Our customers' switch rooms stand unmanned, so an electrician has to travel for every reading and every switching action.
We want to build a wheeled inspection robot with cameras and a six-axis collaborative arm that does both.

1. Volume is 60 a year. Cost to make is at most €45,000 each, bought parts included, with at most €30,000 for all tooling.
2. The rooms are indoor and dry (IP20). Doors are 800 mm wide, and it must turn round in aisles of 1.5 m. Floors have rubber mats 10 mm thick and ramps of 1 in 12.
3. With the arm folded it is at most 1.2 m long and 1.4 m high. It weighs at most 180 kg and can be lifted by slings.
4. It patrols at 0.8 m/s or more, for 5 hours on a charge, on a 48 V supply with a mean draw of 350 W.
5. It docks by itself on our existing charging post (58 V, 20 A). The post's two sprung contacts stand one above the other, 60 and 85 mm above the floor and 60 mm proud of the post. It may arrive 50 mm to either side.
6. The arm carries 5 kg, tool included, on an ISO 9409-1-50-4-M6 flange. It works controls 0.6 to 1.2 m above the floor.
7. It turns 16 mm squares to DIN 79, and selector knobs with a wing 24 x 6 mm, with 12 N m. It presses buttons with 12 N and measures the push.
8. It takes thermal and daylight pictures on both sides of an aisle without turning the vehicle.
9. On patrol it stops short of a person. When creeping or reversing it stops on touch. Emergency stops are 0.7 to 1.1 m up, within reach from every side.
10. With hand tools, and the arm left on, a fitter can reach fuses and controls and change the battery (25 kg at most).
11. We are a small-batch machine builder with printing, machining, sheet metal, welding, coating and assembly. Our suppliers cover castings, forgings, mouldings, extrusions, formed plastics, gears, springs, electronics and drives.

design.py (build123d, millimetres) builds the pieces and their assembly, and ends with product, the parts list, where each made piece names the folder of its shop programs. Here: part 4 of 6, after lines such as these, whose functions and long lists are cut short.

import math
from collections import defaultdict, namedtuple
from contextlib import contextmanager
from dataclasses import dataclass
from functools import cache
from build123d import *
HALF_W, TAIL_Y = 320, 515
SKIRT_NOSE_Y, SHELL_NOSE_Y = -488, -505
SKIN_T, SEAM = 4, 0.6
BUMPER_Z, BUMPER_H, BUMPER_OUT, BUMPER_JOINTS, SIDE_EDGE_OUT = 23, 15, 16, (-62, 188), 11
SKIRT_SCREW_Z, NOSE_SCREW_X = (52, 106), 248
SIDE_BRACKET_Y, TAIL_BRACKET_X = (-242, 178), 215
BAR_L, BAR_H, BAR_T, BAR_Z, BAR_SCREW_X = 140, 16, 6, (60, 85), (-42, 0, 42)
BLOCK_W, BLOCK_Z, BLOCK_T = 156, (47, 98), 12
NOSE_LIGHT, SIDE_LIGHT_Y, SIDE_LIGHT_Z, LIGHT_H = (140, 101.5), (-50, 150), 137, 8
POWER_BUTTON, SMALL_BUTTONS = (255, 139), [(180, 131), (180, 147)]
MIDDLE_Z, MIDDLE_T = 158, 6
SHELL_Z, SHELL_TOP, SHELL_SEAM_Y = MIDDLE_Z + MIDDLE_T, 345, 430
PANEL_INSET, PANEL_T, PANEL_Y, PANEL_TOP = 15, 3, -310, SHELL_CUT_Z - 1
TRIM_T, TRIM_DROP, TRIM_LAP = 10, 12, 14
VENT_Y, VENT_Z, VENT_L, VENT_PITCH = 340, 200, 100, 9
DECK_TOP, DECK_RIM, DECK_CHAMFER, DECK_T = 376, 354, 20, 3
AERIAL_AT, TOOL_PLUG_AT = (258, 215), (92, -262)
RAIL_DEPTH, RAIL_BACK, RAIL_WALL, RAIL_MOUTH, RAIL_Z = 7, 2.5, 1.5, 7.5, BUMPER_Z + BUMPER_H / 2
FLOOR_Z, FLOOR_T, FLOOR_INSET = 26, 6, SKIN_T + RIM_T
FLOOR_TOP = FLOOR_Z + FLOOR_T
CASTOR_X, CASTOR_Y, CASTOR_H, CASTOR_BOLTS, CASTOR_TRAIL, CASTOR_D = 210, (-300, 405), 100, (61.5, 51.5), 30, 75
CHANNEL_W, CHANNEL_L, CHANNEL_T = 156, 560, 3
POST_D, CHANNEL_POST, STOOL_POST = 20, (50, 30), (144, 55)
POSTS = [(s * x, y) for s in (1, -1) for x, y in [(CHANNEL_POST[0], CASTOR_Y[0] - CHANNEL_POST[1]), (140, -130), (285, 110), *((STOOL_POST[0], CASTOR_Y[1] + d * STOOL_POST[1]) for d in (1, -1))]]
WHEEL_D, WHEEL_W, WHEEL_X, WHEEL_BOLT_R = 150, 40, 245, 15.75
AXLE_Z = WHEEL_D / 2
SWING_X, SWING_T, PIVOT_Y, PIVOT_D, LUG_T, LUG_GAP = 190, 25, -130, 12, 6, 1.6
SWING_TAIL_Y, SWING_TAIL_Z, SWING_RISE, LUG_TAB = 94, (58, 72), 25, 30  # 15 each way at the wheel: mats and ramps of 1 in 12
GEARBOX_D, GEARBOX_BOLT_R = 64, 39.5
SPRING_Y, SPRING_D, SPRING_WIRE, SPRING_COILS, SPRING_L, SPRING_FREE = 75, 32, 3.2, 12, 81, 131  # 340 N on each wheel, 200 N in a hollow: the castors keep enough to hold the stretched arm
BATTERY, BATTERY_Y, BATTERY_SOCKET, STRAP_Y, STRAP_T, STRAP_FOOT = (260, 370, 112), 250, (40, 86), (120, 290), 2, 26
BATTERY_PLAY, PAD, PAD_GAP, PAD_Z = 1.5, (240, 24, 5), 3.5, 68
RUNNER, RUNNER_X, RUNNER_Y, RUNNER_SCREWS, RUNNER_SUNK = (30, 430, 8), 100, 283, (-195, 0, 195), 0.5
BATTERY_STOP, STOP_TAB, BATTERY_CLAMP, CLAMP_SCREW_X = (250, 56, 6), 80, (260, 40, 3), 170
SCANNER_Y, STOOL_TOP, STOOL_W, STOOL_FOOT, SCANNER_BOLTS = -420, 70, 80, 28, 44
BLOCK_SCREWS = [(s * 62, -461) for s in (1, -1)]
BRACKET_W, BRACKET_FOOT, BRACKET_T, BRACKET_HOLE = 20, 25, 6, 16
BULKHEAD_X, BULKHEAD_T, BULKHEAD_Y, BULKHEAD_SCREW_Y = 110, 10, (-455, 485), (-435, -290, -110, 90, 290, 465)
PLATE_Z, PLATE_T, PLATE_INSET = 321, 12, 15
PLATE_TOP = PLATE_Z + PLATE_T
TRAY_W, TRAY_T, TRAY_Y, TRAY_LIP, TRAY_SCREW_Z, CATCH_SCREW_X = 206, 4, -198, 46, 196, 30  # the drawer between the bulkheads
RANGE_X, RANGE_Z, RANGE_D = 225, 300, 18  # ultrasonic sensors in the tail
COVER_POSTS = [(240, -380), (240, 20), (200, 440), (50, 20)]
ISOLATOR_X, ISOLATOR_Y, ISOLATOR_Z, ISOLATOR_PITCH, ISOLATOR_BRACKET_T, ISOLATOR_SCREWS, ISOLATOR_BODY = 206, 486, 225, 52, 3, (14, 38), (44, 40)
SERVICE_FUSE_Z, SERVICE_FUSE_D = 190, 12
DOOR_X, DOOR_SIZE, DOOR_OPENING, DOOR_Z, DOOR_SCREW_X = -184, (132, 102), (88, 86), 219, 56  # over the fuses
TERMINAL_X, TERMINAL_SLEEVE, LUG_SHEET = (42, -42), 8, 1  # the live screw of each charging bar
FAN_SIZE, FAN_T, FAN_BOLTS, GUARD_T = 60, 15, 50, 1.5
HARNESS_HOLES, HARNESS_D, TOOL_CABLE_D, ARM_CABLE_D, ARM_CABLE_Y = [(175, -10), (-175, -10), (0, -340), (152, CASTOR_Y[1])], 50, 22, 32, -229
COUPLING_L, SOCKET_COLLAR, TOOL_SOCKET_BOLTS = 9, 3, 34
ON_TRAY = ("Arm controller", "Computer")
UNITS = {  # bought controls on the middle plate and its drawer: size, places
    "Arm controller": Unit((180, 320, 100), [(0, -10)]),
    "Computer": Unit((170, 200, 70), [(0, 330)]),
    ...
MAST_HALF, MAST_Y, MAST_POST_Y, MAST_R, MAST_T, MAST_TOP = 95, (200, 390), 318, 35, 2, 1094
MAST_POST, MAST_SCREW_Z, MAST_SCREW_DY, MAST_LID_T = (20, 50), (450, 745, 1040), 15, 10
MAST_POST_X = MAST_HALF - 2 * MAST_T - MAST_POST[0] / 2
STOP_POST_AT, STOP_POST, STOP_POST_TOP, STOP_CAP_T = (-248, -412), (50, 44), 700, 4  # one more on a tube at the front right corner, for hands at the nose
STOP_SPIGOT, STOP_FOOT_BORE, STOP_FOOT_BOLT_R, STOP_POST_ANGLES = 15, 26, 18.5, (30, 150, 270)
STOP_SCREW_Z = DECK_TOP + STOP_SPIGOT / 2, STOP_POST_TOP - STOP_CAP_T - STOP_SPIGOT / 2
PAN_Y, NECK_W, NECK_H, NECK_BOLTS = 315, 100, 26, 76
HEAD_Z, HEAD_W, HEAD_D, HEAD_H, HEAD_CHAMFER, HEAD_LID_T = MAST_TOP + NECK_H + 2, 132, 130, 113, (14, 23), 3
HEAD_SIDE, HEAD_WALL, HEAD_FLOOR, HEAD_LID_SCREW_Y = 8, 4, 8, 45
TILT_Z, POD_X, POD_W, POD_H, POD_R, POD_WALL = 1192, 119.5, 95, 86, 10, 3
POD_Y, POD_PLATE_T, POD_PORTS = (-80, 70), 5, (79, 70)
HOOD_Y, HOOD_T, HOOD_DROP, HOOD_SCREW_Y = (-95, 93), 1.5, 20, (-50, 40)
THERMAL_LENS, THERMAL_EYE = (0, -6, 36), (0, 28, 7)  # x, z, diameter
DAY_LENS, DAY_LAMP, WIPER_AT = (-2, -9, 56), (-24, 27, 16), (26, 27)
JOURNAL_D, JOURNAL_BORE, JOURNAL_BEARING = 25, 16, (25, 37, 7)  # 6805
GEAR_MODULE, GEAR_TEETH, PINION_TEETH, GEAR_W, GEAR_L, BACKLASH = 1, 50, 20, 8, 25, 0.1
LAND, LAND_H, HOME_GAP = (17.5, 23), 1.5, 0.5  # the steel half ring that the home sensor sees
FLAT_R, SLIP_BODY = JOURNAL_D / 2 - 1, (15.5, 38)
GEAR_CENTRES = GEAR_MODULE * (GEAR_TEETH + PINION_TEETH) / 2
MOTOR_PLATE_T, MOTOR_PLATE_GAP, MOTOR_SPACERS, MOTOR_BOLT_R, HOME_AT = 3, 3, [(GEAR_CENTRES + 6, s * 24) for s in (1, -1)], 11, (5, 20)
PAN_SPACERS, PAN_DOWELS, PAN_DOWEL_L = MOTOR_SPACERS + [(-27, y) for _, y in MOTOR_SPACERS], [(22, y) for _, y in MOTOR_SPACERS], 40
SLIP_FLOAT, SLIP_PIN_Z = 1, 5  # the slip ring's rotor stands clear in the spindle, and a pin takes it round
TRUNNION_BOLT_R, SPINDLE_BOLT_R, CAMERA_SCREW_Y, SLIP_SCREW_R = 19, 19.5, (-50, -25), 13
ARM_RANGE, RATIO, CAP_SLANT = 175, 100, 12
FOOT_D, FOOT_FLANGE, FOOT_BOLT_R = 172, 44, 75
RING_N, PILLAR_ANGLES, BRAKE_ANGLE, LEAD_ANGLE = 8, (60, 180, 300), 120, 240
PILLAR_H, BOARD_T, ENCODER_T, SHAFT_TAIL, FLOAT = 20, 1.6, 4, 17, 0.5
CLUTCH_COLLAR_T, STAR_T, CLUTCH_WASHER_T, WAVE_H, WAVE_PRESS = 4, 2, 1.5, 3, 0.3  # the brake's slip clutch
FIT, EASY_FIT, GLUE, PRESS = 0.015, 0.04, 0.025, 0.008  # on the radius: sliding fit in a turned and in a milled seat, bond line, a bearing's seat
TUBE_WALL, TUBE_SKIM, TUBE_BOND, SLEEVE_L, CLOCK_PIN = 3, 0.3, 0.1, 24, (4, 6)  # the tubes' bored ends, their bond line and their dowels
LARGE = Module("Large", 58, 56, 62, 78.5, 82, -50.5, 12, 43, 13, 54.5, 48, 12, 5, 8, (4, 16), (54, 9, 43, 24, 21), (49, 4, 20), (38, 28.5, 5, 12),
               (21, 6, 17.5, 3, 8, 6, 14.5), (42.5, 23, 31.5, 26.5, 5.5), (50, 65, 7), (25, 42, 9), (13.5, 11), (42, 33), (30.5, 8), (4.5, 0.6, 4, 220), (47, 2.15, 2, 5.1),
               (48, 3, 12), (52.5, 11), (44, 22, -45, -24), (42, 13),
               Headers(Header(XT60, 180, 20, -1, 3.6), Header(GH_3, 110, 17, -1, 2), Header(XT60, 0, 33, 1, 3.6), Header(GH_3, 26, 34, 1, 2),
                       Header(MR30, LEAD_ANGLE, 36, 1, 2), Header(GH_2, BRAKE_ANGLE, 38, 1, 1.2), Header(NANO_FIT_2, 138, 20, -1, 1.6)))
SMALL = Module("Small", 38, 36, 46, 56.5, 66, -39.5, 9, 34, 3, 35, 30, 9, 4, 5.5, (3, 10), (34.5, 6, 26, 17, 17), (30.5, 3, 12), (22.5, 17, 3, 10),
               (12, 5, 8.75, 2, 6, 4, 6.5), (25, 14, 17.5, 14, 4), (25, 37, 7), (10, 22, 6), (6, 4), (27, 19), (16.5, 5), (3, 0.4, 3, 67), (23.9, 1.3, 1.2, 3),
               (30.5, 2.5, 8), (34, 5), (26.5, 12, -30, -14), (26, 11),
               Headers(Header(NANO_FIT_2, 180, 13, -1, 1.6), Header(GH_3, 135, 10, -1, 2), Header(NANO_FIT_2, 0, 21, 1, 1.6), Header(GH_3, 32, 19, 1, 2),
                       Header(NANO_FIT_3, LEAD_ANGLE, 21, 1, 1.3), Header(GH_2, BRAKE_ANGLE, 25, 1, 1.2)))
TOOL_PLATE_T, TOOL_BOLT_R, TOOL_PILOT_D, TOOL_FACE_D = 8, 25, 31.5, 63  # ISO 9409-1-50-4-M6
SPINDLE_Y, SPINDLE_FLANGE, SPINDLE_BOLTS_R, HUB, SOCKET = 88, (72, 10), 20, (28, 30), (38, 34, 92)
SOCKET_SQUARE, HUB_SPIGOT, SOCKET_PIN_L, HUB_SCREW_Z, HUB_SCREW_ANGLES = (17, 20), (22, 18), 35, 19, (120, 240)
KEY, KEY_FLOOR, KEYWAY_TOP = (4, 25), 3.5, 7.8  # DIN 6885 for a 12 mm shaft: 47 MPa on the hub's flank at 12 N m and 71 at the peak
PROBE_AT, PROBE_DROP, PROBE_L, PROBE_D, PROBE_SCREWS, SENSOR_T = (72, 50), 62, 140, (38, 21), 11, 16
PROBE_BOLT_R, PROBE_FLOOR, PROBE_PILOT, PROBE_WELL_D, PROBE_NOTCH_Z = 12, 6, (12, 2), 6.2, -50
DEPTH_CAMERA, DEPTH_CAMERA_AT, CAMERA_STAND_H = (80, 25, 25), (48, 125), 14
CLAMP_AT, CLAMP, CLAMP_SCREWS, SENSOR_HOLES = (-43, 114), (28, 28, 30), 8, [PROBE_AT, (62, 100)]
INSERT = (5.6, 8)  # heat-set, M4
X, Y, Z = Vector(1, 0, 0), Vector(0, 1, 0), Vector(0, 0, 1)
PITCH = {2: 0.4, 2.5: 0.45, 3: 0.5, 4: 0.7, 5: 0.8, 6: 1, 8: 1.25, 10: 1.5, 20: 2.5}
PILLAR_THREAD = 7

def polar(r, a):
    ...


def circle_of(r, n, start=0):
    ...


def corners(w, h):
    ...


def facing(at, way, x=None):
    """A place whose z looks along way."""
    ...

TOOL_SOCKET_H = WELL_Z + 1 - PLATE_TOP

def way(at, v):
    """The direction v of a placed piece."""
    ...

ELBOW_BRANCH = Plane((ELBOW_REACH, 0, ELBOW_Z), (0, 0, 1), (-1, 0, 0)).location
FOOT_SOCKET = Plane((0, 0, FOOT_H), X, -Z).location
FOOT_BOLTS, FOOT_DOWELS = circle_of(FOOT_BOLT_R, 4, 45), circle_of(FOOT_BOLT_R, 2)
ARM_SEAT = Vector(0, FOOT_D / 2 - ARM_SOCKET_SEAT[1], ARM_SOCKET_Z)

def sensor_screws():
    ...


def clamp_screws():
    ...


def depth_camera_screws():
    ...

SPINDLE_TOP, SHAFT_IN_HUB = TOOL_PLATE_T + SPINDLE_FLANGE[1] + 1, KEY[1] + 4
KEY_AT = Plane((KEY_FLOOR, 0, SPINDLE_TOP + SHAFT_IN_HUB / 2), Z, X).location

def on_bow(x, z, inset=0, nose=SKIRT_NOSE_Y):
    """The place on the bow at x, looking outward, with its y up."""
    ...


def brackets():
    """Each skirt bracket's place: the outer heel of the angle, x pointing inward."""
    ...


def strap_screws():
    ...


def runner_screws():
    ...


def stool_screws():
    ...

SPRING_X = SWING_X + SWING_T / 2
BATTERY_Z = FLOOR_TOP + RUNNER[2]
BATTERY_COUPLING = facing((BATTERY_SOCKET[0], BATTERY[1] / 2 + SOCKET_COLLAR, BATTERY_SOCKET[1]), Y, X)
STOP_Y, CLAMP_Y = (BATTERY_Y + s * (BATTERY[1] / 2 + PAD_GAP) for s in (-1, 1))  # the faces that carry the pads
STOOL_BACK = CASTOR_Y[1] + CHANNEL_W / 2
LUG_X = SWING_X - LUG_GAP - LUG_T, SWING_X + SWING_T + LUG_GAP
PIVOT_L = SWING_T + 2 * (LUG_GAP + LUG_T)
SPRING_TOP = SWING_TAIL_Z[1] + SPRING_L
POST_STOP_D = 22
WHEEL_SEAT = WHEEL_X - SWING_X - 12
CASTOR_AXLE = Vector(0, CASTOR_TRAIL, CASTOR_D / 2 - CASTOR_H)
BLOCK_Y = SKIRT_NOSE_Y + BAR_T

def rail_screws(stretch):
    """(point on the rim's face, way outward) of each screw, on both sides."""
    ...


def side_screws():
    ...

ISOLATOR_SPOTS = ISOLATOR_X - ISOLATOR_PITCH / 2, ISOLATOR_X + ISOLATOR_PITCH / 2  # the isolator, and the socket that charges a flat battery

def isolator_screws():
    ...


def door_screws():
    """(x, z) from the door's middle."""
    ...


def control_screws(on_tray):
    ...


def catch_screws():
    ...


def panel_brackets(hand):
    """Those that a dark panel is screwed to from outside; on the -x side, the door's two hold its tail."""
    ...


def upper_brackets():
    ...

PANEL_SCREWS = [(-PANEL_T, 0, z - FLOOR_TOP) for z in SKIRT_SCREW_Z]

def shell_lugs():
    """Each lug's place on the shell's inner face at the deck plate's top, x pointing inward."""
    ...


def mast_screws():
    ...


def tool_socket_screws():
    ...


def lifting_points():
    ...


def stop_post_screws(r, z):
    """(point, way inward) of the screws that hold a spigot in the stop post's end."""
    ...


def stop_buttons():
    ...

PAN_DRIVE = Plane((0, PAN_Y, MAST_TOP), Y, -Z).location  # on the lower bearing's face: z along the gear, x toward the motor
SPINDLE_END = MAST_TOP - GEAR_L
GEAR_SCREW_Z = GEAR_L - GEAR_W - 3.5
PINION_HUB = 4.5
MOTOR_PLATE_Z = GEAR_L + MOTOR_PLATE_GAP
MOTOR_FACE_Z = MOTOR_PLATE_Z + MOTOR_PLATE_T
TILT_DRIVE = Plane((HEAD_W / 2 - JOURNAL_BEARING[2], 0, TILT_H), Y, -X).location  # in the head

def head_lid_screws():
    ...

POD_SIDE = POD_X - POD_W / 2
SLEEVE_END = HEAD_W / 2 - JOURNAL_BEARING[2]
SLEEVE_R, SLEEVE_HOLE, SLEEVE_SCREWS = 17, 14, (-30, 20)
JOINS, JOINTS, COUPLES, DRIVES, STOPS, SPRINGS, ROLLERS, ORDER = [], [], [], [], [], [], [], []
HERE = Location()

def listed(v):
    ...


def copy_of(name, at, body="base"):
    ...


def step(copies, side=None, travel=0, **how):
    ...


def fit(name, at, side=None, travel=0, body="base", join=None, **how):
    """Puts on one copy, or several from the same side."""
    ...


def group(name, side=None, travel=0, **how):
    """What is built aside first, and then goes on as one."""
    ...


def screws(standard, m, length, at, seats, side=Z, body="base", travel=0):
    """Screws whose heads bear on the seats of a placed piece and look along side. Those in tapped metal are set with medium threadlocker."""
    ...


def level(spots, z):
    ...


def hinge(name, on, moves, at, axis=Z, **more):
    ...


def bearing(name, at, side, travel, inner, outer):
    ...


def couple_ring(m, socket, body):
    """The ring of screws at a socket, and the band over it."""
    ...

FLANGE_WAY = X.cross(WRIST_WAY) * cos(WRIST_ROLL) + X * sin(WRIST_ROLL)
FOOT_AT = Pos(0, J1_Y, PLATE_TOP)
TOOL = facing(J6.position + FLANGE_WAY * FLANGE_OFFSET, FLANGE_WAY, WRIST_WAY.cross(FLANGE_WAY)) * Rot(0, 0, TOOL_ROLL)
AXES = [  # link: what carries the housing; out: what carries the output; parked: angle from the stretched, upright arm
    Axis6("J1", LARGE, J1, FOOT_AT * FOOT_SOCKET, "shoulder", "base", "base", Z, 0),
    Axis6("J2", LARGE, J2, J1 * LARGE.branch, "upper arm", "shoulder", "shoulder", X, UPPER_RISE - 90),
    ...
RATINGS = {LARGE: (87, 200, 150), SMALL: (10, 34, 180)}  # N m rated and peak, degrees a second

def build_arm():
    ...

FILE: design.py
def build_tool():
    t, up, spindle = TOOL_PLATE_T, FLANGE_WAY, TOOL * Pos(0, SPINDLE_Y, 0)
    fit("Dowel", TOOL * Pos(0, TOOL_BOLT_R, -6), up, 10, "tool", ("Tool flange-1", "press"))
    with group("tool head", up, 15):
        fit("Tool plate", TOOL, body="tool")
        case, shaft = step([copy_of("Spindle motor", spindle, "tool"), copy_of("Spindle motor shaft", spindle, "socket")], -up, 40)
        with group("spindle flange", up, 30):
            flange = fit("Spindle flange", spindle * Pos(0, 0, t), body="tool")
            _, outer = bearing("Spindle bearing", spindle * Pos(0, 0, t), -up, 8, "socket", "tool")
            JOINS.extend([[outer, flange, "press"], ["Spindle bearing inner ring-1", shaft, "press"]])  # the shaft is k6, drawn at its nominal size
        screws("ISO10642", 4, 25, spindle, level(circle_of(SPINDLE_BOLTS_R, 4, 45), t + SPINDLE_FLANGE[1]), Z, "tool")
        hub = spindle * Pos(0, 0, SPINDLE_TOP)
        fit("Key", spindle * KEY_AT, way(spindle, X), 6, "socket")
        fit("Socket hub", hub, up, 35, "socket")
        for a in HUB_SCREW_ANGLES:
            screws("ISO4026", 6, 8, hub * Rot(0, 0, a), [(HUB[0] / 2, 0, HUB_SCREW_Z)], X, "socket")
        socket = fit("Socket", hub * Pos(0, 0, HUB[1]), up, 25, "socket")
        fit("Socket pin", hub * facing((0, -SOCKET_PIN_L / 2, HUB[1] + HUB_SPIGOT[1] / 2), Y), way(hub, -Y), 40, "socket", (socket, "press"))
        probe = TOOL * Pos(*PROBE_AT)
        with group("probe", -up, 10):
            fit("Force sensor", probe, body="tool")
            fit("Probe", probe, -up, 10, "tool")
            screws("ISO4762", 3, 12, probe, level(circle_of(PROBE_BOLT_R, 4, 45), -SENSOR_T - PROBE_FLOOR), -Z, "tool", 80)
        screws("ISO4762", 4, 16, TOOL, level(sensor_screws(), t), Z, "tool")
        with group("conduit clamp", -up, 10):
            clamp = fit("Conduit clamp", TOOL * Pos(*CLAMP_AT) * Rot(0, 0, 180), body="tool")
            fit("Insert", [TOOL * Pos(x, y, -INSERT[1]) for x, y in clamp_screws()], up, 10, "tool", (clamp, "press"))  # melted in
        screws("ISO7380", 4, 16, TOOL, level(clamp_screws(), t), Z, "tool")
        fit("Camera stand", TOOL * Pos(*DEPTH_CAMERA_AT, t), up, 10, "tool")
        fit("Depth camera", TOOL * Pos(*DEPTH_CAMERA_AT, t + CAMERA_STAND_H), up, 10, "tool")
        screws("ISO7380", 3, 25, TOOL, level(depth_camera_screws(), 0), -Z, "tool")
    screws("ISO10642", 6, 16, TOOL, level(circle_of(TOOL_BOLT_R, 4, 45), t), Z, "tool")
    hinge("socket", "tool", "socket", spindle)
    DRIVES.append({"joint": "socket", "by": [case, shaft], "rated": 12, "peak": 18, "speed": 180, "brake": False})


def swing_range():
    """Angles at which the arm's tail meets the floor plate, and the post's shoulder."""
    def meets(y, z, goal):
        dy, dz = y - PIVOT_Y, z - AXLE_Z
        return round(math.degrees(math.asin((goal - AXLE_Z) / math.hypot(dy, dz)) - math.atan2(dz, dy)), 2)
    return [meets(SWING_TAIL_Y, SWING_TAIL_Z[0], FLOOR_TOP), meets(SPRING_Y + POST_STOP_D / 2 - 0.5, SWING_TAIL_Z[1], SWING_TAIL_Z[1] + SWING_RISE)]


TERMINALS = [facing((x, BLOCK_Y + BLOCK_T, z), Y, X * math.copysign(1, x)) for x, z in zip(TERMINAL_X, BAR_Z)]
ISOLATOR = facing((ISOLATOR_SPOTS[0], ISOLATOR_Y - ISOLATOR_BRACKET_T, ISOLATOR_Z), Y, X)
SERVICE_SOCKET = facing((ISOLATOR_SPOTS[1], ISOLATOR_Y, ISOLATOR_Z), Y, X)
SERVICE_FUSE = facing((ISOLATOR_X, ISOLATOR_Y, SERVICE_FUSE_Z), Y, X)
RANGE_SENSORS = [facing((s * RANGE_X, TAIL_Y, RANGE_Z), Y, X) for s in (1, -1)]
BATTERY_AT = Pos(0, BATTERY_Y, BATTERY_Z)
TOOL_COUPLING = facing((*TOOL_PLUG_AT, PLATE_TOP + TOOL_SOCKET_H), Z, Vector(*polar(1, 122)))
ARM_COUPLING = FOOT_AT * facing(ARM_SEAT + Y * SOCKET_COLLAR, Y, -Z)


def build_chassis():
    floor = fit("Floor plate", HERE)
    posts = fit("Chassis post", [Pos(x, y, 0) for x, y in POSTS], Z, 20, join=(floor, "weld"))
    fit("Castor channel", Plane((0, CASTOR_Y[0], FLOOR_TOP), -Y, -X).location, Z, 130, join=(floor, "weld"))  # fillet welds along the legs
    for s in (1, -1):
        stool = fit("Castor stool", Plane((0, CASTOR_Y[1], FLOOR_TOP), s * Y, s * X).location, Z, 130, join=(floor, "weld"))
        JOINS.extend([stool, post, "weld"] for post, (x, _) in zip(posts, POSTS) if x == s * STOOL_POST[0])
    fit("Front rim", HERE, -Y, 560, join=(floor, "weld"))  # stitched above and below, between the rails' screws
    fit("Rear rim", HERE, Y, 460, join=(floor, "weld"))
    stop = fit("Battery stop", Plane((0, STOP_Y, FLOOR_TOP), X, -Y).location, Z, 20, join=(floor, "weld"))
    fit("Pivot lug", [Plane((s * x, PIVOT_Y, AXLE_Z), s * Y, s * X).location for s in (1, -1) for x in LUG_X], Z, 20, join=(floor, "weld"))
    for k, (x, y) in enumerate((s * CASTOR_X, y) for y in CASTOR_Y for s in (1, -1)):
        at, fork, wheel = Pos(x, y, CASTOR_H), f"castor {k + 1}", f"castor wheel {k + 1}"
        axle = at * facing(CASTOR_AXLE, X)
        *_, tyre = step([copy_of("Castor plate", at), copy_of("Castor fork", at, fork), copy_of("Castor wheel", axle, wheel)], -Z, 90)
        screws("ISO4762", 8, 16, at, level(corners(*CASTOR_BOLTS), -2.5), -Z)
        fit("Lock nut M8", [at * Pos(a, b, CHANNEL_T) for a, b in corners(*CASTOR_BOLTS)], Z, 15)
        hinge(fork, "base", fork, at, slack=True)
        hinge(wheel, fork, wheel, axle)
        ROLLERS.append([wheel, tyre])
    for s, side in [(1, "left"), (-1, "right")]:
        body, wheel = side + " wheel arm", side + " wheel"
        at, axle = Plane((min(s * SWING_X, s * (SWING_X + SWING_T)), 0, AXLE_Z), Y, X).location, Plane((s * SWING_X, 0, AXLE_Z), s * Y, s * X).location
        with group(body, Z, 130):
            arm = fit("Wheel arm", at, body=body)
            fit("Pivot bush", at * Pos(PIVOT_Y, 0, 0), -X, 14, body, (arm, "press"))  # wrapped, over size for an H7 hole, drawn as fitted
            fit("Pivot bush", at * Pos(PIVOT_Y, 0, SWING_T) * Rot(180, 0, 0), X, 14, body, (arm, "press"))
            case, flange = step([copy_of("Wheel drive", axle, body), copy_of("Wheel drive flange", axle, wheel)], -s * X, 50)
            screws("ISO4762", 5, 35, axle, level(circle_of(GEARBOX_BOLT_R, 4, 45), SWING_T), Z, body)
            tyre = fit("Drive wheel", axle, s * X, 15, wheel)
            screws("ISO4762", 5, 20, axle, level(circle_of(WHEEL_BOLT_R, 6), WHEEL_SEAT + 10), Z, wheel)
        pivot = facing((s * (SWING_X + SWING_T + LUG_GAP + LUG_T), PIVOT_Y, AXLE_Z), s * X)
        fit("Pivot bolt", pivot, s * X, 60)
        fit("Lock nut M10", pivot * Pos(0, 0, -PIVOT_L) * Rot(180, 0, 0), -s * X, 18)
        spring = fit("Wheel spring", Pos(s * SPRING_X, SPRING_Y, SWING_TAIL_Z[1]), Z, 20)
        post = fit("Spring post", Pos(s * SPRING_X, SPRING_Y, 0), Z, 130)
        screws("ISO7380", 6, 20, HERE, [(s * SPRING_X, SPRING_Y, FLOOR_Z)], -Z)
        hinge(body, "base", body, Pos(s * SPRING_X, PIVOT_Y, AXLE_Z), X, range=swing_range())
        hinge(wheel, body, wheel, Pos(s * WHEEL_X, 0, AXLE_Z), X)
        STOPS.extend({"joint": body, "at": end, "between": [arm, other]} for end, other in zip(swing_range(), (floor, post)))
        SPRINGS.append({"copy": spring, "from": [body, [s * SPRING_X, SPRING_Y, SWING_TAIL_Z[1]]], "to": ["base", [s * SPRING_X, SPRING_Y, SPRING_TOP]]})
        DRIVES.append({"joint": wheel, "by": [case, flange], "rated": 20, "peak": 60, "speed": 760, "brake": True})
        ROLLERS.append([wheel, tyre])
    fit("Battery pad", facing((0, STOP_Y, PAD_Z), Y, X), Y, 10, join=(stop, "glue"))
    fit("Battery runner", [Pos(s * RUNNER_X, RUNNER_Y, FLOOR_TOP) for s in (1, -1)], Z, 20)
    screws("ISO10642", 4, 12, HERE, level(runner_screws(), BATTERY_Z - RUNNER_SUNK))
    fit("Battery strap", [Plane((0, y, FLOOR_TOP), X, -Y).location for y in STRAP_Y], Z, 130)
    screws("ISO4762", 6, 8, HERE, level(strap_screws(), FLOOR_TOP + STRAP_T))
    with group("charging contacts", Z, 30):
        fit("Contact block", HERE)
        fit("Charging bar", [facing((0, BLOCK_Y, z), -Y, X) for z in BAR_Z], -Y, 10)
        plain = [(x, z) for z, live in zip(BAR_Z, TERMINAL_X) for x in BAR_SCREW_X if x != live]
        screws("ISO10642", 4, 25, HERE, [(x, SKIRT_NOSE_Y, z) for x, z in plain], -Y)
        fit("Lock nut M4", [facing((x, BLOCK_Y + BLOCK_T, z), Y, X) for x, z in plain], Y, 10)
        screws("ISO10642", 4, 30, HERE, [(x, SKIRT_NOSE_Y, z) for x, z in zip(TERMINAL_X, BAR_Z)], -Y)
        for name, z in [("Terminal sleeve", -BLOCK_T), ("Cable lug", 0), ("Lock nut M4", LUG_SHEET)]:  # bar, sleeve, lug and nut: only metal is clamped
            fit(name, [at * Pos(0, 0, z) for at in TERMINALS], Y, 26)
    screws("ISO4762", 4, 12, HERE, level(BLOCK_SCREWS, FLOOR_TOP + 6))
    with group("scanner", Z, 30):
        fit("Scanner stool", Plane((0, SCANNER_Y, FLOOR_TOP), X, -Y).location)
        fit("Laser scanner", Pos(0, SCANNER_Y, STOOL_TOP), Z, 10)
        screws("ISO7380", 4, 8, Pos(0, SCANNER_Y, 0), level(corners(SCANNER_BOLTS, SCANNER_BOLTS), STOOL_TOP - 2), -Z)
    screws("ISO4762", 5, 8, HERE, level(stool_screws(), FLOOR_TOP + 2))
    fit("Skirt bracket", brackets(), Z, 20)
    screws("ISO7380", 4, 12, HERE, [(at * Pos(BRACKET_HOLE, 0, BRACKET_T)).position for at in brackets()])


def panel_switch(name, nut, at, t, travel=50):
    fit(name, at, way(at, Z), 50)
    fit(nut, at * Pos(0, 0, -t) * Rot(180, 0, 0), way(at, -Z), travel)


def build_skirt():
    with group("nose skirt", -Y, 420):
        skirt = fit("Nose skirt", HERE)
        insert = fit("Nose insert", HERE, Y, 20, join=(skirt, "glue"))
        fit("Nose light", HERE, -Y, 10, join=(insert, "glue"))
        fit("Slot floor", HERE, Z, 10, join=(skirt, "glue"))
    for s in (1, -1):
        screws("ISO7380", 4, 12, on_bow(s * NOSE_SCREW_X, SKIRT_SCREW_Z[0]), [(0, 0, 0)])
    for s, side in [(1, "Left"), (-1, "Right")]:
        at = Plane((s * (HALF_W - SKIN_T), 0, 0), s * Y, s * X).location
        inner = Plane((s * (HALF_W - 1.5 * SKIN_T) - SKIN_T / 2, 0, 0), Y, X).location
        with group(side + " skirt", s * X, 40):
            insert = fit(side + " side insert", inner)
            fit("Side light", at * Pos(s * sum(SIDE_LIGHT_Y) / 2, SIDE_LIGHT_Z), s * X, 10, join=(insert, "glue"))
            if s > 0:
                panel_switch("Power button", "Power button nut", at * Pos(*POWER_BUTTON), SKIN_T)
                for spot in SMALL_BUTTONS:
                    panel_switch("Small button", "Small button nut", at * Pos(*spot), SKIN_T)
            fit(side + " side skirt", at, s * X, 10, join=(insert, "glue"))
        screws("ISO7380", 4, 10, at, [(s * y, z, SKIN_T) for y, z in side_screws()])


def build_bumper():
    far_side = Pos(0, sum(BUMPER_JOINTS)) * Rot(0, 0, 180)
    for stretch, places in [("side", [(HERE, X, 20), (far_side, -X, 20)]), ("front", [(HERE, -Y, 450)]), ("rear", [(HERE, Y, 350)])]:
        rails = [fit(stretch.title() + " edge rail", *place) for place in places]
        for p, out in rail_screws(stretch):
            screws("ISO10642", 3, 6, HERE, [p + out * RAIL_BACK], out)
        for place, rail in zip(places, rails):
            fit(stretch.title() + " safety edge", *place, join=(rail, "snap"))


def fit_controls():
    """Arm controller and computer slide in from the tail, and the dark panels after them; deck."""
    with group("control drawer", Y, 720):
        fit("Control tray", Plane.YZ.location)
        for name in ON_TRAY:
            fit(name, Pos(*UNITS[name].at[0], SHELL_Z + TRAY_T), Z, 50)
        screws("ISO10642", 4, 16, HERE, level(control_screws(True), SHELL_Z), -Z)
        fit("Lock nut M4", [Pos(*p, SHELL_Z + TRAY_T + 3) for p in control_screws(True)], Z, 12)
    screws("ISO4762", 5, 16, HERE, [(s * BULKHEAD_X, BULKHEAD_Y[1] + TRAY_T, TRAY_SCREW_Z) for s in (1, -1)], Y)
    for s, side in [(1, "Left"), (-1, "Right")]:
        with group(side + " panel", Y, 830):
            fit(side + " dark panel", HERE)
            fan = facing((s * (HALF_W - PANEL_INSET - PANEL_T), VENT_Y, VENT_Z), -s * X, Y)
            fit("Fan", fan, -s * X, 10)
            fit("Fan guard", fan * Pos(0, 0, FAN_T), -s * X, 10)
            screws("ISO7380", 3, 25, fan, level(corners(FAN_BOLTS, FAN_BOLTS), -PANEL_T), -Z)
            fit("Lock nut M3", [fan * Pos(x, y, FAN_T + GUARD_T) for x, y in corners(FAN_BOLTS, FAN_BOLTS)], -s * X, 10)
        for at in panel_brackets(s):
            screws("ISO7380", 4, 10, at, PANEL_SCREWS, -X)
    door = facing((DOOR_X, TAIL_Y - PANEL_INSET, DOOR_Z), Y, -X)
    fit("Fuse door", door, Y, 20)
    screws("ISO7380", 4, 12, door, level(door_screws(), PANEL_T))


def fit_battery():
    """It slides in from the tail while the robot stands on its wheels; its plug lies just behind the tail skirt."""
    fit("Battery", BATTERY_AT, Y, 490)
    with group("battery clamp", Y, 110):
        clamp = fit("Battery clamp", Plane((0, STOOL_BACK + BATTERY_CLAMP[2], PAD_Z), X, -Z).location)
        fit("Battery pad", facing((0, CLAMP_Y, PAD_Z), -Y, X), -Y, 10, join=(clamp, "glue"))
    screws("ISO4762", 5, 8, HERE, [(s * CLAMP_SCREW_X, STOOL_BACK + BATTERY_CLAMP[2], PAD_Z) for s in (1, -1)], Y)
    fit("Battery plug", BATTERY_AT * BATTERY_COUPLING, Y, 80)
    fit("Tail skirt", HERE, Y, 330)
    screws("ISO7380", 4, 10, HERE, [(s * TAIL_BRACKET_X, TAIL_Y, z) for s in (1, -1) for z in SKIRT_SCREW_Z], Y)


def build_body():
    with group("control deck", Z, 30):
        middle = fit("Middle plate", HERE)
        fit("Bulkhead", [Plane((s * BULKHEAD_X - BULKHEAD_T / 2, 0, 0), Y, X).location for s in (1, -1)], Z, 20)
        screws("ISO10642", 5, 20, HERE, [(s * BULKHEAD_X, y, MIDDLE_Z) for s in (1, -1) for y in BULKHEAD_SCREW_Y], -Z)
        fit("Slot wall", HERE, -Z, 10, join=(middle, "glue"))
        fit("Harness sleeve", [Pos(*at, SHELL_Z) for at in HARNESS_HOLES], Z, 10, join=(middle, "press"))
    screws("ISO4762", 8, 20, HERE, level(POSTS, SHELL_Z))
    for name, unit in UNITS.items():
        if name not in ON_TRAY:
            fit(name, [Pos(*at, SHELL_Z) for at in unit.at], Z, 170)
    screws("ISO7380", 4, 8, HERE, level(control_screws(False), SHELL_Z + 3))
    fit("Tray catch", HERE, Z, 170)
    screws("ISO7380", 4, 16, HERE, level(catch_screws(), SHELL_Z + 10))
    fit("Isolator bracket", Plane((ISOLATOR_X, ISOLATOR_Y, SHELL_Z), -Y, -X).location, Z, 90)
    screws("ISO4762", 4, 10, HERE, level(isolator_screws(), SHELL_Z + ISOLATOR_BRACKET_T))
    fit("Battery isolator", ISOLATOR, -Y, 35)
    fit("Isolator nut", ISOLATOR * Pos(0, 0, ISOLATOR_BRACKET_T), Y, 40)
    panel_switch("Service socket", "Isolator nut", SERVICE_SOCKET, ISOLATOR_BRACKET_T)
    panel_switch("Service fuse", "Service fuse nut", SERVICE_FUSE, ISOLATOR_BRACKET_T, 32)
    fit("Skirt bracket", upper_brackets(), Z, 140)
    screws("ISO7380", 4, 12, HERE, [(at * Pos(BRACKET_HOLE, 0, BRACKET_T)).position for at in upper_brackets()])
    with group("deck", Z, 30):
        plate = fit("Deck plate", HERE)
        fit("Dowel", [FOOT_AT * Pos(x, y, -8) for x, y in FOOT_DOWELS], Z, 12, join=(plate, "press"))
        fit("Deck sleeve", [Pos(*at, PLATE_TOP) for at in (TOOL_PLUG_AT, STOP_POST_AT)], Z, 15, join=(plate, "press"))
        fit("Arm cable sleeve", Pos(0, ARM_CABLE_Y, PLATE_TOP), Z, 15, join=(plate, "press"))
        fit("Mast post", [Pos(s * MAST_POST_X, MAST_POST_Y, 0) * Rot(0, 0, 90 - 90 * s) for s in (1, -1)], Z, 20)
        screws("ISO4762", 8, 30, HERE, level(mast_screws(), PLATE_Z), -Z)
        fit("Lifting socket", [Pos(x, y) for x, y in lifting_points()], Z, 20)
        screws("ISO4762", 10, 25, HERE, level(lifting_points(), PLATE_Z), -Z)
        fit("Stop post foot", Pos(*STOP_POST_AT), Z, 20)
        screws("ISO4762", 5, 20, Pos(*STOP_POST_AT), level(circle_of(STOP_FOOT_BOLT_R, 4, 45), PLATE_Z), -Z)
    screws("ISO10642", 5, 25, HERE, [(s * BULKHEAD_X, y, PLATE_TOP) for s in (1, -1) for y in BULKHEAD_SCREW_Y])
    fit("Tool socket", Pos(TOOL_COUPLING.position), Z, 20)
    screws("ISO4762", 4, 12, HERE, level(tool_socket_screws(), PLATE_TOP + SOCKET_COLLAR))
    with group("upper shell", -Y, 960):
        shell = fit("Upper shell", HERE)
        fit("Oval plate", HERE, Y, 10, join=(shell, "glue"))
        for s in (1, -1):
            fit("Panel trim", Plane.YZ.offset(s * (HALF_W - SKIN_T - TRIM_T / 2) - TRIM_T / 2).location, -s * X, 10, join=(shell, "glue"))
        for at in shell_lugs()[:6]:
            fit("Shell lug", at, way(at, X), 10, join=(shell, "glue"))
    with group("tail band", Y, 100):
        band = fit("Tail band", HERE)
        fit("Shell lug", shell_lugs()[6:], -Y, 10, join=(band, "glue"))
        for at in RANGE_SENSORS:
            panel_switch("Range sensor", "Range sensor nut", at, SKIN_T)
    screws("ISO4762", 4, 12, HERE, [(at * Pos(24, 0, 4)).position for at in shell_lugs()])
    fit("Cover pillar", [Pos(s * x, y, PLATE_TOP) for s in (1, -1) for x, y in COVER_POSTS], Z, 12)
    with group("left deck cover", path=[[0, 0, 45], [330, 0, 0]]):
        fit("Left deck cover", HERE)
        panel_switch("Aerial", "Aerial nut", Pos(*AERIAL_AT, DECK_TOP), DECK_T)
    fit("Right deck cover", HERE, path=[[0, 0, 45], [-330, 0, 0]])
    screws("ISO7380", 4, 8, HERE, [(s * x, y, DECK_TOP) for s in (1, -1) for x, y in COVER_POSTS])
    post_at = Pos(*STOP_POST_AT)
    fit("Stop post", post_at, Z, 20)
    with group("stop cap", Z, 70):
        fit("Stop post cap", post_at)
        panel_switch("Stop button", "Stop button nut", facing((*STOP_POST_AT, STOP_POST_TOP), Z, X), STOP_CAP_T)
    for z in STOP_SCREW_Z:
        for p, inward in stop_post_screws(STOP_POST[0] / 2, z):
            screws("ISO7380", 4, 8, post_at, [p], -Vector(inward))


def build_head_drive(name, at, body, driven):
    """Motor and pinion on their plate; at is the driven gear's place."""
    z, motor = way(at, Z), at * Pos(GEAR_CENTRES, 0, MOTOR_FACE_Z)
    fit(name.title() + " motor plate", at * Pos(0, 0, MOTOR_PLATE_Z), body=body)
    case, shaft = step([copy_of("Head motor", motor, body), copy_of("Head motor shaft", motor, name + " pinion")], z, 25)
    screws("ISO10642", 3, 8, motor, [(0, s * MOTOR_BOLT_R, -MOTOR_PLATE_T) for s in (1, -1)], -Z, body)
    seat = at * Pos(GEAR_CENTRES, 0, GEAR_L - GEAR_W)
    pinion = fit("Head pinion", seat * Rot(0, 0, 180 / PINION_TEETH), -z, 20, name + " pinion")
    screws("ISO4026", 2.5, 4, seat * Rot(0, 0, 180 / PINION_TEETH), [(6.5, 0, -PINION_HUB / 2)], X, name + " pinion")
    hinge(name + " pinion", body, name + " pinion", motor, -Z)
    COUPLES.append({"follows": name + " pinion", "drive": name, "ratio": -GEAR_TEETH / PINION_TEETH, "between": [pinion, driven]})
    DRIVES.append({"joint": name, "by": [case, shaft], "rated": 2.8, "peak": 5, "speed": 60 if name == "pan" else 40, "brake": False})


def fit_home_sensor(at, body):
    """Screwed in against a feeler on the gear's land, and locked."""
    fit("Home sensor", at * Pos(*HOME_AT, SENSOR_TIP), way(at, Z), 10, body)
    fit("Thin nut M4", at * Pos(*HOME_AT, MOTOR_FACE_Z), way(at, Z), 20, body)


HEAD_AT, SLIP_AT, SENSOR_TIP = Pos(0, PAN_Y, HEAD_Z), PAN_DRIVE * Pos(0, 0, MOTOR_FACE_Z), GEAR_L + LAND_H + HOME_GAP
PODS = {s: Plane((s * POD_X, PAN_Y, TILT_Z), X, -Y).location for s in (1, -1)}
PAN_SPACER, TILT_SPACER = MOTOR_PLATE_Z - MAST_LID_T, MOTOR_PLATE_Z - HEAD_SIDE + JOURNAL_BEARING[2]


def build_pod(s, trunnion):
    """A pod with its trunnion and bearing. Gives the bearing's outer ring."""
    at, side = PODS[s], "Daylight" if s > 0 else "Thermal"
    front = at * Pos(0, 0, -POD_Y[0])
    pod = fit(side + " pod", at, body="pods")
    fit("Pod sleeve", trunnion * Pos(0, 0, POD_SIDE + POD_WALL), s * X, 8, "pods", (pod, "press"))
    name = fit("Trunnion", trunnion, -s * X, 10, "pods")
    screws("ISO10642", 3, 8, trunnion, level(circle_of(TRUNNION_BOLT_R, 4, 45), POD_SIDE - 4), -Z, "pods")
    inner, outer = bearing("Head bearing", trunnion * Pos(0, 0, SLEEVE_END), -s * X, 60, "pods", "head")  # pressed on while the pod is empty, over an anvil inside it
    JOINS.append([inner, name, "press"])
    fit(side + " camera", at, -Y, 150, "pods")
    screws("ISO7380", 3, 8, at, [(0, -POD_H / 2, -y) for y in CAMERA_SCREW_Y], -Y, "pods")
    with group(side + " front", -Y, 30):
        plate = fit(side + " front", front, body="pods")
        for part, (x, y, _) in [("Lamp", DAY_LAMP)] if s > 0 else [("Thermal lens", THERMAL_LENS), ("Light sensor", THERMAL_EYE)]:
            fit(part, front * Pos(x, y), -Y, 10, "pods", (plate, "glue"))
        if s > 0:
            window, wiper = front * Pos(*DAY_LENS[:2]), front * Pos(*WIPER_AT)
            bezel, _ = step([copy_of("Window bezel", window, "pods"), copy_of("Daylight window", window, "pods")], -Y, 10)
            case, arm, _ = step([copy_of("Wiper drive", wiper, "pods"), copy_of("Wiper arm", wiper, "wiper"), copy_of("Wiper blade", wiper, "wiper")], -Y, 30)
            JOINS.extend([[bezel, plate, "glue"], [case, plate, "glue"]])
            hinge("wiper", "pods", "wiper", wiper, range=[-70, 0])
            DRIVES.append({"joint": "wiper", "by": [case, arm], "rated": 0.1, "peak": 0.2, "speed": 120, "brake": False})
    screws("ISO10642", 3, 12, front, level(corners(*POD_PORTS), POD_PLATE_T), Z, "pods")
    rear = at * Pos(0, 0, -POD_Y[1]) * Rot(0, 180, 0)
    fit("Pod back", rear, Y, 10, "pods")
    screws("ISO10642", 3, 12, rear, level(corners(*POD_PORTS), POD_PLATE_T), Z, "pods")
    fit("Hood", at * Pos(0, POD_H / 2 + HOOD_T - HOOD_DROP, 0), Z, 30, "pods")
    screws("ISO7380", 3, 5, at, [(0, POD_H / 2 + HOOD_T, -y) for y in HOOD_SCREW_Y], Y, "pods")
    return outer


def build_mast():
    width, tilt, neck_at = JOURNAL_BEARING[2], HEAD_AT * TILT_DRIVE, Pos(0, PAN_Y, MAST_TOP)
    with group("mast lid", Z, 120):
        fit("Mast lid", HERE)
        fit("Pan motor spacer", [PAN_DRIVE * Pos(*p, MAST_LID_T) for p in PAN_SPACERS], -Z, 10)
        screws("ISO10642", 3, 16, PAN_DRIVE, level(PAN_SPACERS, 0), -Z)
        with group("neck", Z, 40):
            neck = fit("Neck", neck_at)
            fit("Pan dowel", [PAN_DRIVE * Pos(*p, MOTOR_FACE_Z + 0.5 - PAN_DOWEL_L) for p in PAN_DOWELS], -Z, 12, join=(neck, "press"))
            lower = bearing("Head bearing", neck_at, -Z, 10, "head", "base")
            with group("head body", Z, 60):  # an anvil stands under the lower inner ring as the spindle is pressed through it
                body = fit("Head body", HEAD_AT, body="head")
                spindle = fit("Pan spindle", Pos(0, PAN_Y, 0), Z, 170, "head")
                screws("ISO4762", 3, 10, HEAD_AT, level(circle_of(SPINDLE_BOLT_R, 4, 45), HEAD_FLOOR + 4), Z, "head")
                upper = bearing("Head bearing", neck_at * Pos(0, 0, NECK_H - width), -Z, 60, "head", "base")
                fit("Clocking pin", facing((FLAT_R, PAN_Y, SPINDLE_END + SLIP_PIN_Z), -X), X, 10, "head", (spindle, "press"))
        JOINS.extend([[lower[0], spindle, "press"], [lower[1], neck, "press"], [upper[0], spindle, "press"], [upper[1], neck, "glue"]])  # the upper outer ring is set with retaining compound
        screws("ISO4762", 5, 20, neck_at, level(corners(NECK_BOLTS, NECK_BOLTS), -MAST_LID_T), -Z)
        gear = fit("Head gear", PAN_DRIVE, -Z, 30, "head")
        screws("ISO4026", 4, 5, PAN_DRIVE, [(0, FLAT_R + 5, GEAR_SCREW_Z)], Y, "head")
        with group("pan drive", -Z, 40):
            build_head_drive("pan", PAN_DRIVE, "base", gear)
        screws("ISO4762", 3, 8, PAN_DRIVE, level(PAN_SPACERS, MOTOR_FACE_Z))
        fit_home_sensor(PAN_DRIVE, "base")
        step([copy_of("Slip ring", SLIP_AT), copy_of("Slip ring rotor", SLIP_AT, "head")], -Z, 30)
        screws("ISO7380", 3, 5, SLIP_AT, [(0, s * SLIP_SCREW_R, 2) for s in (1, -1)])
    screws("ISO10642", 5, 20, HERE, level(mast_screws(), MAST_TOP))
    with group("tilt drive", Z, 90):
        build_head_drive("tilt", tilt, "head", "Head gear-2")
        fit("Tilt motor spacer", [tilt * Pos(*p, MOTOR_PLATE_Z - TILT_SPACER) for p in MOTOR_SPACERS], X, 10, "head")
        screws("ISO4762", 3, 8, tilt, level(MOTOR_SPACERS, MOTOR_FACE_Z), Z, "head")
    screws("ISO10642", 3, 14, tilt, level(MOTOR_SPACERS, -width), -Z, "head")
    sleeve_at = Plane((0, PAN_Y, TILT_Z), Y, X).location
    fit("Head gear", tilt * Rot(0, 0, 180), path=[[-1.2, 0, 0], [0, -3, 0], [0, 0, 80]], body="pods")
    fit_home_sensor(tilt, "head")
    with group("tilt sleeve", path=[[0, -24, 0], [0, 0, 80]]):
        sleeve = fit("Tilt sleeve", sleeve_at, body="pods")
        fit("Head cable sleeve", sleeve_at * facing((0, -SLEEVE_R, 0), -Y), -Z, 10, "pods", (sleeve, "press"))
    for s in (1, -1):
        with group(f"pod {s}", s * X, 65):
            outer = build_pod(s, Plane((0, PAN_Y, TILT_Z), Z, s * X).location)
        JOINS.append([outer, body, "glue"])  # the outer ring slides in, and is set with retaining compound
    screws("ISO4026", 4, 5, sleeve_at, [(0, FLAT_R + 5, z) for z in SLEEVE_SCREWS], Y, "pods")
    screws("ISO4026", 4, 5, tilt, [(0, -FLAT_R - 5, GEAR_SCREW_Z)], -Y, "pods")
    fit("Head lid", HEAD_AT * Pos(0, 0, HEAD_H), Z, 10, "head")
    screws("ISO10642", 3, 10, HEAD_AT, level(head_lid_screws(), HEAD_H + HEAD_LID_T), Z, "head")
    hinge("pan", "base", "head", HEAD_AT)
    hinge("tilt", "head", "pods", tilt, -Z, range=[-90, 90])
    with group("mast rear", Y, 110):
        fit("Mast rear cover", HERE)
        for at in stop_buttons():
            panel_switch("Stop button", "Stop button nut", at, MAST_T)
    with group("mast front", path=[[0, 0, 4], [0, -200, 0]]):
        cover = fit("Mast front cover", HERE)
        fit("Mast shield", HERE, -Y, 30, join=(cover, "glue"))
        fit("Mast strip", Plane((0, MAST_Y[0], 0), X, -Y).location, -Y, 10, join=(cover, "glue"))
        fit("Mast sill", Pos(0, MAST_Y[0], DECK_TOP + 0.5), -Y, 10, join=(cover, "glue"))
    for s in (1, -1):
        screws("ISO7380", 4, 10, HERE, [(s * MAST_HALF, MAST_POST_Y + d * MAST_SCREW_DY, z) for d in (1, -1) for z in MAST_SCREW_Z], s * X)

def build():
    build_chassis()
    build_bumper()
    build_skirt()
    build_body()
    build_mast()
    with group("arm foot", Z, 60):
        fit("Arm foot", FOOT_AT)
        fit("Arm socket", ARM_COUPLING, Y, 25)
    fit("Washer M8", [FOOT_AT * Pos(*p, FOOT_FLANGE) for p in FOOT_BOLTS], Z, 20)
    screws("ISO4762", 8, 60, FOOT_AT, level(FOOT_BOLTS, FOOT_FLANGE + 1.6))
    with group("arm", Z, 60):
        build_arm()
        build_tool()
    couple_ring(LARGE, AXES[0].socket, "base")
    fit("Arm plug", ARM_COUPLING, path=[[0, COUPLING_L + 1, 0], [0, 0, 45]])
    fit("Tool plug", TOOL_COUPLING, path=[[0, 0, 21], [-460, 0, 0]])
    fit_controls()
    fit_battery()
    lay_cables()


# ================================================================ pieces
AL, CAST_AL, SHEET_AL, STEEL = "aluminium 6061-T6", "aluminium A356", "aluminium 5052-H32", "mild steel S235"
WHITE, BLACK, DARK, ORANGE = "#f2f2ee", "#16171a", "#3a3b3a", "#f07d14"


def made(material, finish, **more):
    return {"material": material, "finish": finish, **more}


def bought(what, material, finish, grams, **more):
    return {"bought": what, "material": material, "finish": finish, "grams": grams, **more}


def thread(m, a, b, male=False, pitch=None):
    return {"male": male, "d": m, "pitch": pitch or PITCH[m], "from": list(a), "to": list(b)}


def threads(m, spots, z0, z1):
    return [thread(m, (x, y, z0), (x, y, z1)) for x, y in spots]


def pillar(m, length, stud):
    top = thread(m, (0, 0, length), (0, 0, length - PILLAR_THREAD))
    low = thread(m, (0, 0, 0), (0, 0, -stud), True) if stud else thread(m, (0, 0, 0), (0, 0, PILLAR_THREAD))
    return bought(f"hexagon standoff M{m} x {length}" + f" + {stud}" * bool(stud), "brass", "brass", round(length * m * 0.05, 1), threads=[top, low])


def panel_nut(d, pitch, height):
    return bought(f"panel nut M{d} x {pitch}", "brass", "nickel", round(d * d * height / 500, 1), threads=[thread(d, (0, 0, 0), (0, 0, height), pitch=pitch)])


def stud(d, pitch, length):
    return [thread(d, (0, 0, 0), (0, 0, -length), True, pitch)]


def coupling_thread(c, male=False):
    return [thread(c.thread, (0, 0, 0), (0, 0, COUPLING_L), male, c.pitch)]


def module_pieces(m):
    n, large = m.name + " ", m is LARGE
    gear = f"strain wave reducer, high-torque hollow unit {25 if large else 14}, {RATIO} to 1, {RATINGS[m][0]} N m, with crossed roller output bearing, case to order with flange {2 * m.gear[0]:g}"
    motor = "frameless torque motor " + ("85 x 23, bore 53, 0.16 N m/A, 10 A, 18 A peak" if large else "50 x 14, bore 28, 0.13 N m/A, 1.5 A, 4 A peak") + ", 48 V"
    rear, inner = ("sealed ball bearing {} x {} x {}".format(*size) for size in (m.bearing, m.tube_bearing))
    _, length, radius, screw, _, count, _ = m.input
    return {
        n + "housing": made(CAST_AL, ORANGE + " paint"),
        n + "cap": made("PA12", BLACK + " plastic"),
        n + "cap seal": made("foam", "black rubber"),
        n + "seam ring": made("acetal (POM)", BLACK + " plastic"),
        n + "band": made("rubber EPDM", "black rubber"),
        n + "hub": made(AL, "aluminium"),
        n + "cable tube": made(AL, "aluminium"),
        n + "rotor shaft": made("steel C45", "blackened steel"),
        n + "brake star": made("wear steel 450 HB", "blackened steel"),
        n + "clutch collar": made("steel C45", "blackened steel"),
        n + "clutch washer": made("wear steel 450 HB", "blackened steel"),
        n + "wave spring": bought(f"wave spring washer, bore {m.bearing[0] + 0.6:g}, {m.wave[1]} thick, {m.wave[3]} N at {WAVE_H} high", "spring steel", "steel", 3.7 if large else 0.9, flexible=True),
        n + "circlip": bought(f"circlip DIN 471 {m.bearing[0]} x {m.circlip[2]}", "spring steel", "blackened steel", 10 if large else 1.9, flexible=True),
        n + "drive board": made("FR4", "green"),
        n + "collar": made(AL, BLACK + " anodised" if large else ORANGE + " paint"),
        n + "arm tube": made(AL, ORANGE + " paint"),
        n + "gear case": bought(gear, "alloy steel", "grey steel", 1020 if large else 330),
        n + "gear output": bought(gear, "bearing steel", "bright steel", 420 if large else 130, threads=threads(m.output[2], circle_of(m.output[1], RING_N), m.out_z, m.out_z - 9)),
        n + "wave generator": bought(gear, "alloy steel", "bright steel", 160 if large else 50, threads=threads(screw, circle_of(radius, count, 180 / count), m.input_z, m.input_z + length - 1)),
        n + "stator": bought(motor, "laminated silicon steel", "steel", 344 if large else 85),
        n + "winding": bought(motor, "copper, potted", "copper", 60 if large else 9),
        n + "rotor": bought(motor, "steel ring with neodymium magnets", "nickel", 140 if large else 30),
        n + "rotor bearing inner ring": bought(rear, "bearing steel", "steel", 22 if large else 9),
        n + "rotor bearing outer ring": bought(rear, "bearing steel", "steel", 30 if large else 13),
        n + "tube bearing inner ring": bought(inner, "bearing steel", "steel", 16 if large else 3),
        n + "tube bearing outer ring": bought(inner, "bearing steel", "steel", 26 if large else 7),
        n + "motor encoder ring": bought(f"incremental magnetic encoder ring, bore {m.bearing[0]}", "ferrite on steel", "dark grey", 14 if large else 7),
        n + "output encoder ring": bought(f"absolute magnetic encoder ring, 18 bit, bore {m.tube_bearing[0]}", "ferrite on steel", "dark grey", 13 if large else 6),
        n + "encoder reader": bought(f"two-track magnetic encoder reader, 3.3 V, SPI and ABZ, for rings of bore {m.tube_bearing[0]} and {m.bearing[0]}", "FR4 and tinned copper", "black", 1),
        n + "board pillar": pillar(m.pillar[1], PILLAR_H, 6),
        n + "cap pillar": pillar(m.pillar[1], m.pillar[2], 6),
    }


def coupling_tolerances():
    """The ring screws pull each socket onto its spigot, and friction carries the load: both are held close about their drawn sizes."""
    def socket(m, at=Location()):
        return {"at": listed((at * Pos(m.spigot, 0, m.band / 2)).position), "size": "JS6"}

    def spigot(m, z):
        return {"at": listed((m.spigot - FIT, 0, z + m.band / 2)), "size": "js6"}

    seats = {"Arm foot": [socket(LARGE, FOOT_SOCKET)], "Elbow": [socket(LARGE), socket(SMALL, ELBOW_BRANCH)], "Tool flange": [socket(SMALL)]}
    for m in (LARGE, SMALL):
        seats |= {m.name + " housing": [socket(m, m.branch)], m.name + " hub": [spigot(m, m.seam)], m.name + " collar": [spigot(m, 0)]}
    return {name: {"features": features} for name, features in seats.items()}


CASTOR = "low swivel castor for guided vehicles, 100 high, wheel 75, 75 kg"
WHEEL_DRIVE = "servo motor 48 V 400 W with encoder, safe sin/cos output, power-off brake and planetary gearbox 20 to 1, flange output"
HEAD_MOTOR = "planetary gear motor 28 mm, 24 V, 30 rpm, 1.2 N m, encoder"
SPINDLE_MOTOR = "servo actuator 57 mm with two-stage planetary gearbox 40 to 1 and built-in driver, 24 V 60 W, 30 rpm, 12 N m for a switching stroke, keyed shaft, CAN"
SOLENOID, SLIP_RING, WIPER = "brake pin solenoid 10 mm, 48 V 2 W, stroke 3, sprung out", "capsule slip ring 15.5 mm, 24 ways 2 A, with two Ethernet channels and a grooved drive hub", "wiper gear motor 10 mm with arm and blade, 12 V 1 W"
CONTROLS = {
    "Arm controller": ("arm controller, 48 V DC 25 A, CAN, with brake chopper and safety inputs", 4500), "Computer": ("fanless computer 24 V 45 W", 1900),
    "Wheel driver": ("servo driver 48 V 15 A, 30 A peak, CAN, safe torque off, brake output", 420), "Contactor": ("DC contactor 48 V 100 A with mirror contact, coil 24 V", 380),
    "Precharge relay": ("relay 60 V DC 10 A with force-guided contacts, coil 24 V", 90), "Precharge resistor": ("wirewound resistor in an aluminium case, 10 ohm, for pulses of 100 J", 50),
    "Service diode": ("ideal diode module 80 V 15 A", 40),
    "Main fuse": ("fuse block 58 V with minus bus; live bus: 25 A charging, 7.5 A precharge, 7.5 A and 3 A converters; switched bus: 25 A arm, 20 A each wheel, 5 A drive converter", 320),
    "Safety relay": ("configurable safety relay 24 V with safe speed and direction monitor for two sin/cos encoders, 20 inputs, 12 outputs, contactor feedback", 600),
    "Charge relay": ("relay 48 V 30 A, coil 24 V", 120),
    "Drive converter": ("DC converter 48 V to 24 V 150 W", 340),
    "Converter 24 V": ("DC converter 48 V to 24 V 240 W, remote on", 520), "Converter 12 V": ("DC converter 48 V to 12 V 60 W, remote on", 260),
    "Wireless switch": ("Ethernet switch with wireless client, 12 V 8 W", 380), "Motion controller": ("motion and light controller with inertial unit, 24 V 5 W, CAN; two 2 A motor bridges and a 4 A tool output on a supply of their own", 300)}
BRIGHT_SCREWS = {name: {"finish": "zinc steel"} for name in ("Sunk screw M4x25", "Sunk screw M4x30")}  # in the charging bars and the spindle's flange
PIECES = {
    "Floor plate": made(STEEL, BLACK + " paint"),
    "Castor channel": made(STEEL, BLACK + " paint"),
    "Castor stool": made(STEEL, BLACK + " paint"),
    "Front rim": made(STEEL, BLACK + " paint"),
    "Rear rim": made(STEEL, BLACK + " paint"),
    "Chassis post": made(STEEL, BLACK + " paint"),
    "Pivot lug": made(STEEL, BLACK + " paint"),
    "Wheel arm": made(AL, "anodised aluminium"),
    "Spring post": made("free-cutting steel 11SMnPb30", "zinc steel"),
    "Wheel spring": made("spring steel", "blackened steel"),
    "Battery strap": made(STEEL, "zinc steel"),
    "Battery pad": made("foam", "black rubber"),
    "Battery runner": made("acetal (POM)", BLACK + " plastic"),
    "Battery stop": made(STEEL, BLACK + " paint"),
    "Battery clamp": made(STEEL, "zinc steel"),
    "Isolator bracket": made(STEEL, "zinc steel"),
    "Lifting socket": made(STEEL, WHITE + " paint"),
    "Stop post foot": made(AL, "aluminium"),
    "Stop post": made(AL, WHITE + " paint"),
    "Stop post cap": made(AL, WHITE + " paint"),
    "Fuse door": made("ABS", DARK + " plastic"),
    "Scanner stool": made(STEEL, "zinc steel"),
    "Contact block": made("PA12", BLACK + " plastic"),
    "Charging bar": made("copper", "nickel"),
    "Skirt bracket": made(AL, "aluminium"),
    "Nose skirt": made("ABS", WHITE + " plastic"),
    "Nose insert": made("ABS", BLACK + " plastic"),
    "Left side skirt": made("ABS", WHITE + " plastic"),
    "Right side skirt": made("ABS", WHITE + " plastic"),
    "Left side insert": made("ABS", BLACK + " plastic"),
    "Right side insert": made("ABS", BLACK + " plastic"),
    "Tail skirt": made("ABS", WHITE + " plastic"),
    "Slot floor": made("ABS", WHITE + " plastic"),
    "Slot wall": made("ABS", BLACK + " plastic"),
    "Middle plate": made(SHEET_AL, BLACK + " anodised"),
    "Bulkhead": made(AL, "aluminium"),
    "Deck plate": made(AL, "aluminium"),
    "Left dark panel": made("ABS", DARK + " plastic"),
    "Right dark panel": made("ABS", DARK + " plastic"),
    "Panel trim": made("ABS", DARK + " plastic"),
    "Control tray": made(SHEET_AL, "aluminium"),
    "Tray catch": made("PA12", BLACK + " plastic"),
    "Shell lug": made("PA12", WHITE + " plastic"),
    "Upper shell": made("ABS", WHITE + " plastic"),
    "Oval plate": made("PA12", WHITE + " plastic"),
    "Tail band": made("ABS", WHITE + " plastic"),
    "Left deck cover": made("ABS", WHITE + " plastic"),
    "Right deck cover": made("ABS", WHITE + " plastic"),
    "Mast post": made(AL, "aluminium"),
    "Mast lid": made(AL, WHITE + " paint"),
    "Mast front cover": made(SHEET_AL, WHITE + " paint"),
    "Mast rear cover": made(SHEET_AL, WHITE + " paint"),
    "Mast shield": made("PA12", DARK + " plastic"),
    "Mast strip": made("ABS", DARK + " plastic"),
    "Mast sill": made("PA12", BLACK + " plastic"),
    "Neck": made(AL, WHITE + " paint"),
    "Pan spindle": made(AL, "aluminium"),
    "Head gear": made("steel C45", "blackened steel"),
    "Head pinion": made("brass C360", "brass"),
    "Pan motor plate": made(SHEET_AL, "aluminium"),
    "Tilt motor plate": made(SHEET_AL, "aluminium"),
    "Head body": made(CAST_AL, WHITE + " paint"),
    "Head lid": made(SHEET_AL, WHITE + " paint"),
    "Trunnion": made(AL, "aluminium"),
    "Tilt sleeve": made(AL, "aluminium"),
    "Daylight pod": made("aluminium 6063-T6", WHITE + " paint"),
    "Thermal pod": made("aluminium 6063-T6", WHITE + " paint"),
    "Daylight front": made(SHEET_AL, BLACK + " anodised"),
    "Thermal front": made(SHEET_AL, BLACK + " anodised"),
    "Pod back": made(SHEET_AL, WHITE + " paint"),
    "Hood": made(SHEET_AL, WHITE + " paint"),
    "Arm foot": made(AL, BLACK + " anodised"),
    "Elbow": made(CAST_AL, ORANGE + " paint"),
    "Tool flange": made(AL, BLACK + " anodised"),
    "Tool plate": made(AL, BLACK + " anodised"),
    "Spindle flange": made(AL, "aluminium"),
    "Socket hub": made("steel C45", "#b59a52 passivated"),
    "Socket": made("alloy steel 42CrMo4", "blackened steel"),
    "Probe": made("PA12", BLACK + " plastic"),
    "Conduit clamp": made("PA12", BLACK + " plastic"),
    "Camera stand": made("PA12", BLACK + " plastic"),
    **module_pieces(LARGE), **module_pieces(SMALL),
    **{name: bought(what, "aluminium and electronics", "grey" if grams > 400 else "dark grey", grams) for name, (what, grams) in CONTROLS.items()},
    "Brake solenoid": bought(SOLENOID, "steel and copper", "zinc steel", 6),
    "Brake pin": bought(SOLENOID, "hardened steel", "steel", 1),
    "Upper arm strap": bought("hose clip 86 mm with conduit eye", "stainless steel", "bright steel", 55),
    "Forearm strap": bought("hose clip 68 mm with conduit eye", "stainless steel", "bright steel", 48),
    "Wrist strap": bought("cable clip 76 mm", "PA6", BLACK + " plastic", 4),
    "Dowel": {"bought": "ISO2338 6x14"},
    "Pan dowel": {"bought": f"ISO2338 6x{PAN_DOWEL_L}"},
    "Socket pin": {"bought": f"ISO2338 6x{SOCKET_PIN_L}"},
    "Washer M8": {"bought": "ISO7089 M8"},
    "Clocking pin": {"bought": "ISO2338 {}x{}".format(*CLOCK_PIN)},
    "Spindle motor": bought(SPINDLE_MOTOR, "aluminium, steel and copper", "aluminium", 430, threads=threads(4, circle_of(SPINDLE_BOLTS_R, 4, 45), 0, -9)),
    "Spindle motor shaft": bought(SPINDLE_MOTOR, "alloy steel", "steel", 45),
    "Spindle bearing inner ring": {"bought": "BEARING 6801"},
    "Spindle bearing outer ring": {"bought": "BEARING 6801"},
    "Insert": bought("knurled heat-set insert M4 x 8", "brass", "brass", 0.8, threads=threads(4, [(0, 0)], INSERT[1], 0)),
    "Force sensor": bought("six-axis force sensor 40 x 16, 200 N, 8 N m, 24 V, CAN", "aluminium", "black", 45,
                           threads=threads(4, [(0, s * PROBE_SCREWS) for s in (1, -1)], 0, -9) + threads(3, circle_of(PROBE_BOLT_R, 4, 45), -SENSOR_T, 7 - SENSOR_T)),
    "Depth camera": bought("stereo depth camera, USB, 5 V 2 W", "aluminium", "aluminium", 72, threads=threads(3, [(s * 22.5, 3) for s in (1, -1)], 0, 5)),
    "Castor plate": bought(CASTOR, "zinc steel", "zinc steel", 153),
    "Castor fork": bought(CASTOR, "zinc steel", "zinc steel", 194),
    "Castor wheel": bought(CASTOR, "polyurethane", "grey", 87),
    "Lock nut M8": {"bought": "ISO7040 M8"},
    "Lock nut M4": {"bought": "ISO10511 M4"},
    "Lock nut M3": {"bought": "ISO10511 M3"},
    "Key": bought("parallel key DIN 6885 A {0} x {0} x {1}".format(*KEY), "steel C45", "steel", 3),
    "Fan guard": bought("wire finger guard for a 60 mm fan", "zinc steel", "zinc steel", 11),
    "Harness sleeve": bought("rubber grommet sleeve for a 50 mm hole, 7 long", "rubber EPDM", "black rubber", 3),
    "Deck sleeve": bought("rubber grommet sleeve for a 22 mm hole, 13 long", "rubber EPDM", "black rubber", 2),
    "Arm cable sleeve": bought("rubber grommet sleeve for a 32 mm hole, 13 long", "rubber EPDM", "black rubber", 3),
    "Pod sleeve": bought("rubber grommet sleeve for a 16 mm hole, 3 long", "rubber EPDM", "black rubber", 0.5),
    "Head cable sleeve": bought("rubber grommet sleeve for a 14 mm hole, 6 long", "rubber EPDM", "black rubber", 0.7),
    "Thin nut M4": panel_nut(4, 0.5, 2),
    "Lock nut M10": {"bought": "ISO7040 M10"},
    "Pivot bush": bought("flanged composite bush 12 x 14 x 12", "bronze and PTFE", "bronze", 5),
    "Pivot bolt": bought("shoulder screw ISO 7379 12 x 40, M10", "alloy steel", "blackened steel", 62, threads=[thread(10, (0, 0, 0.2 - PIVOT_L), (0, 0, -PIVOT_L - 16), True)]),
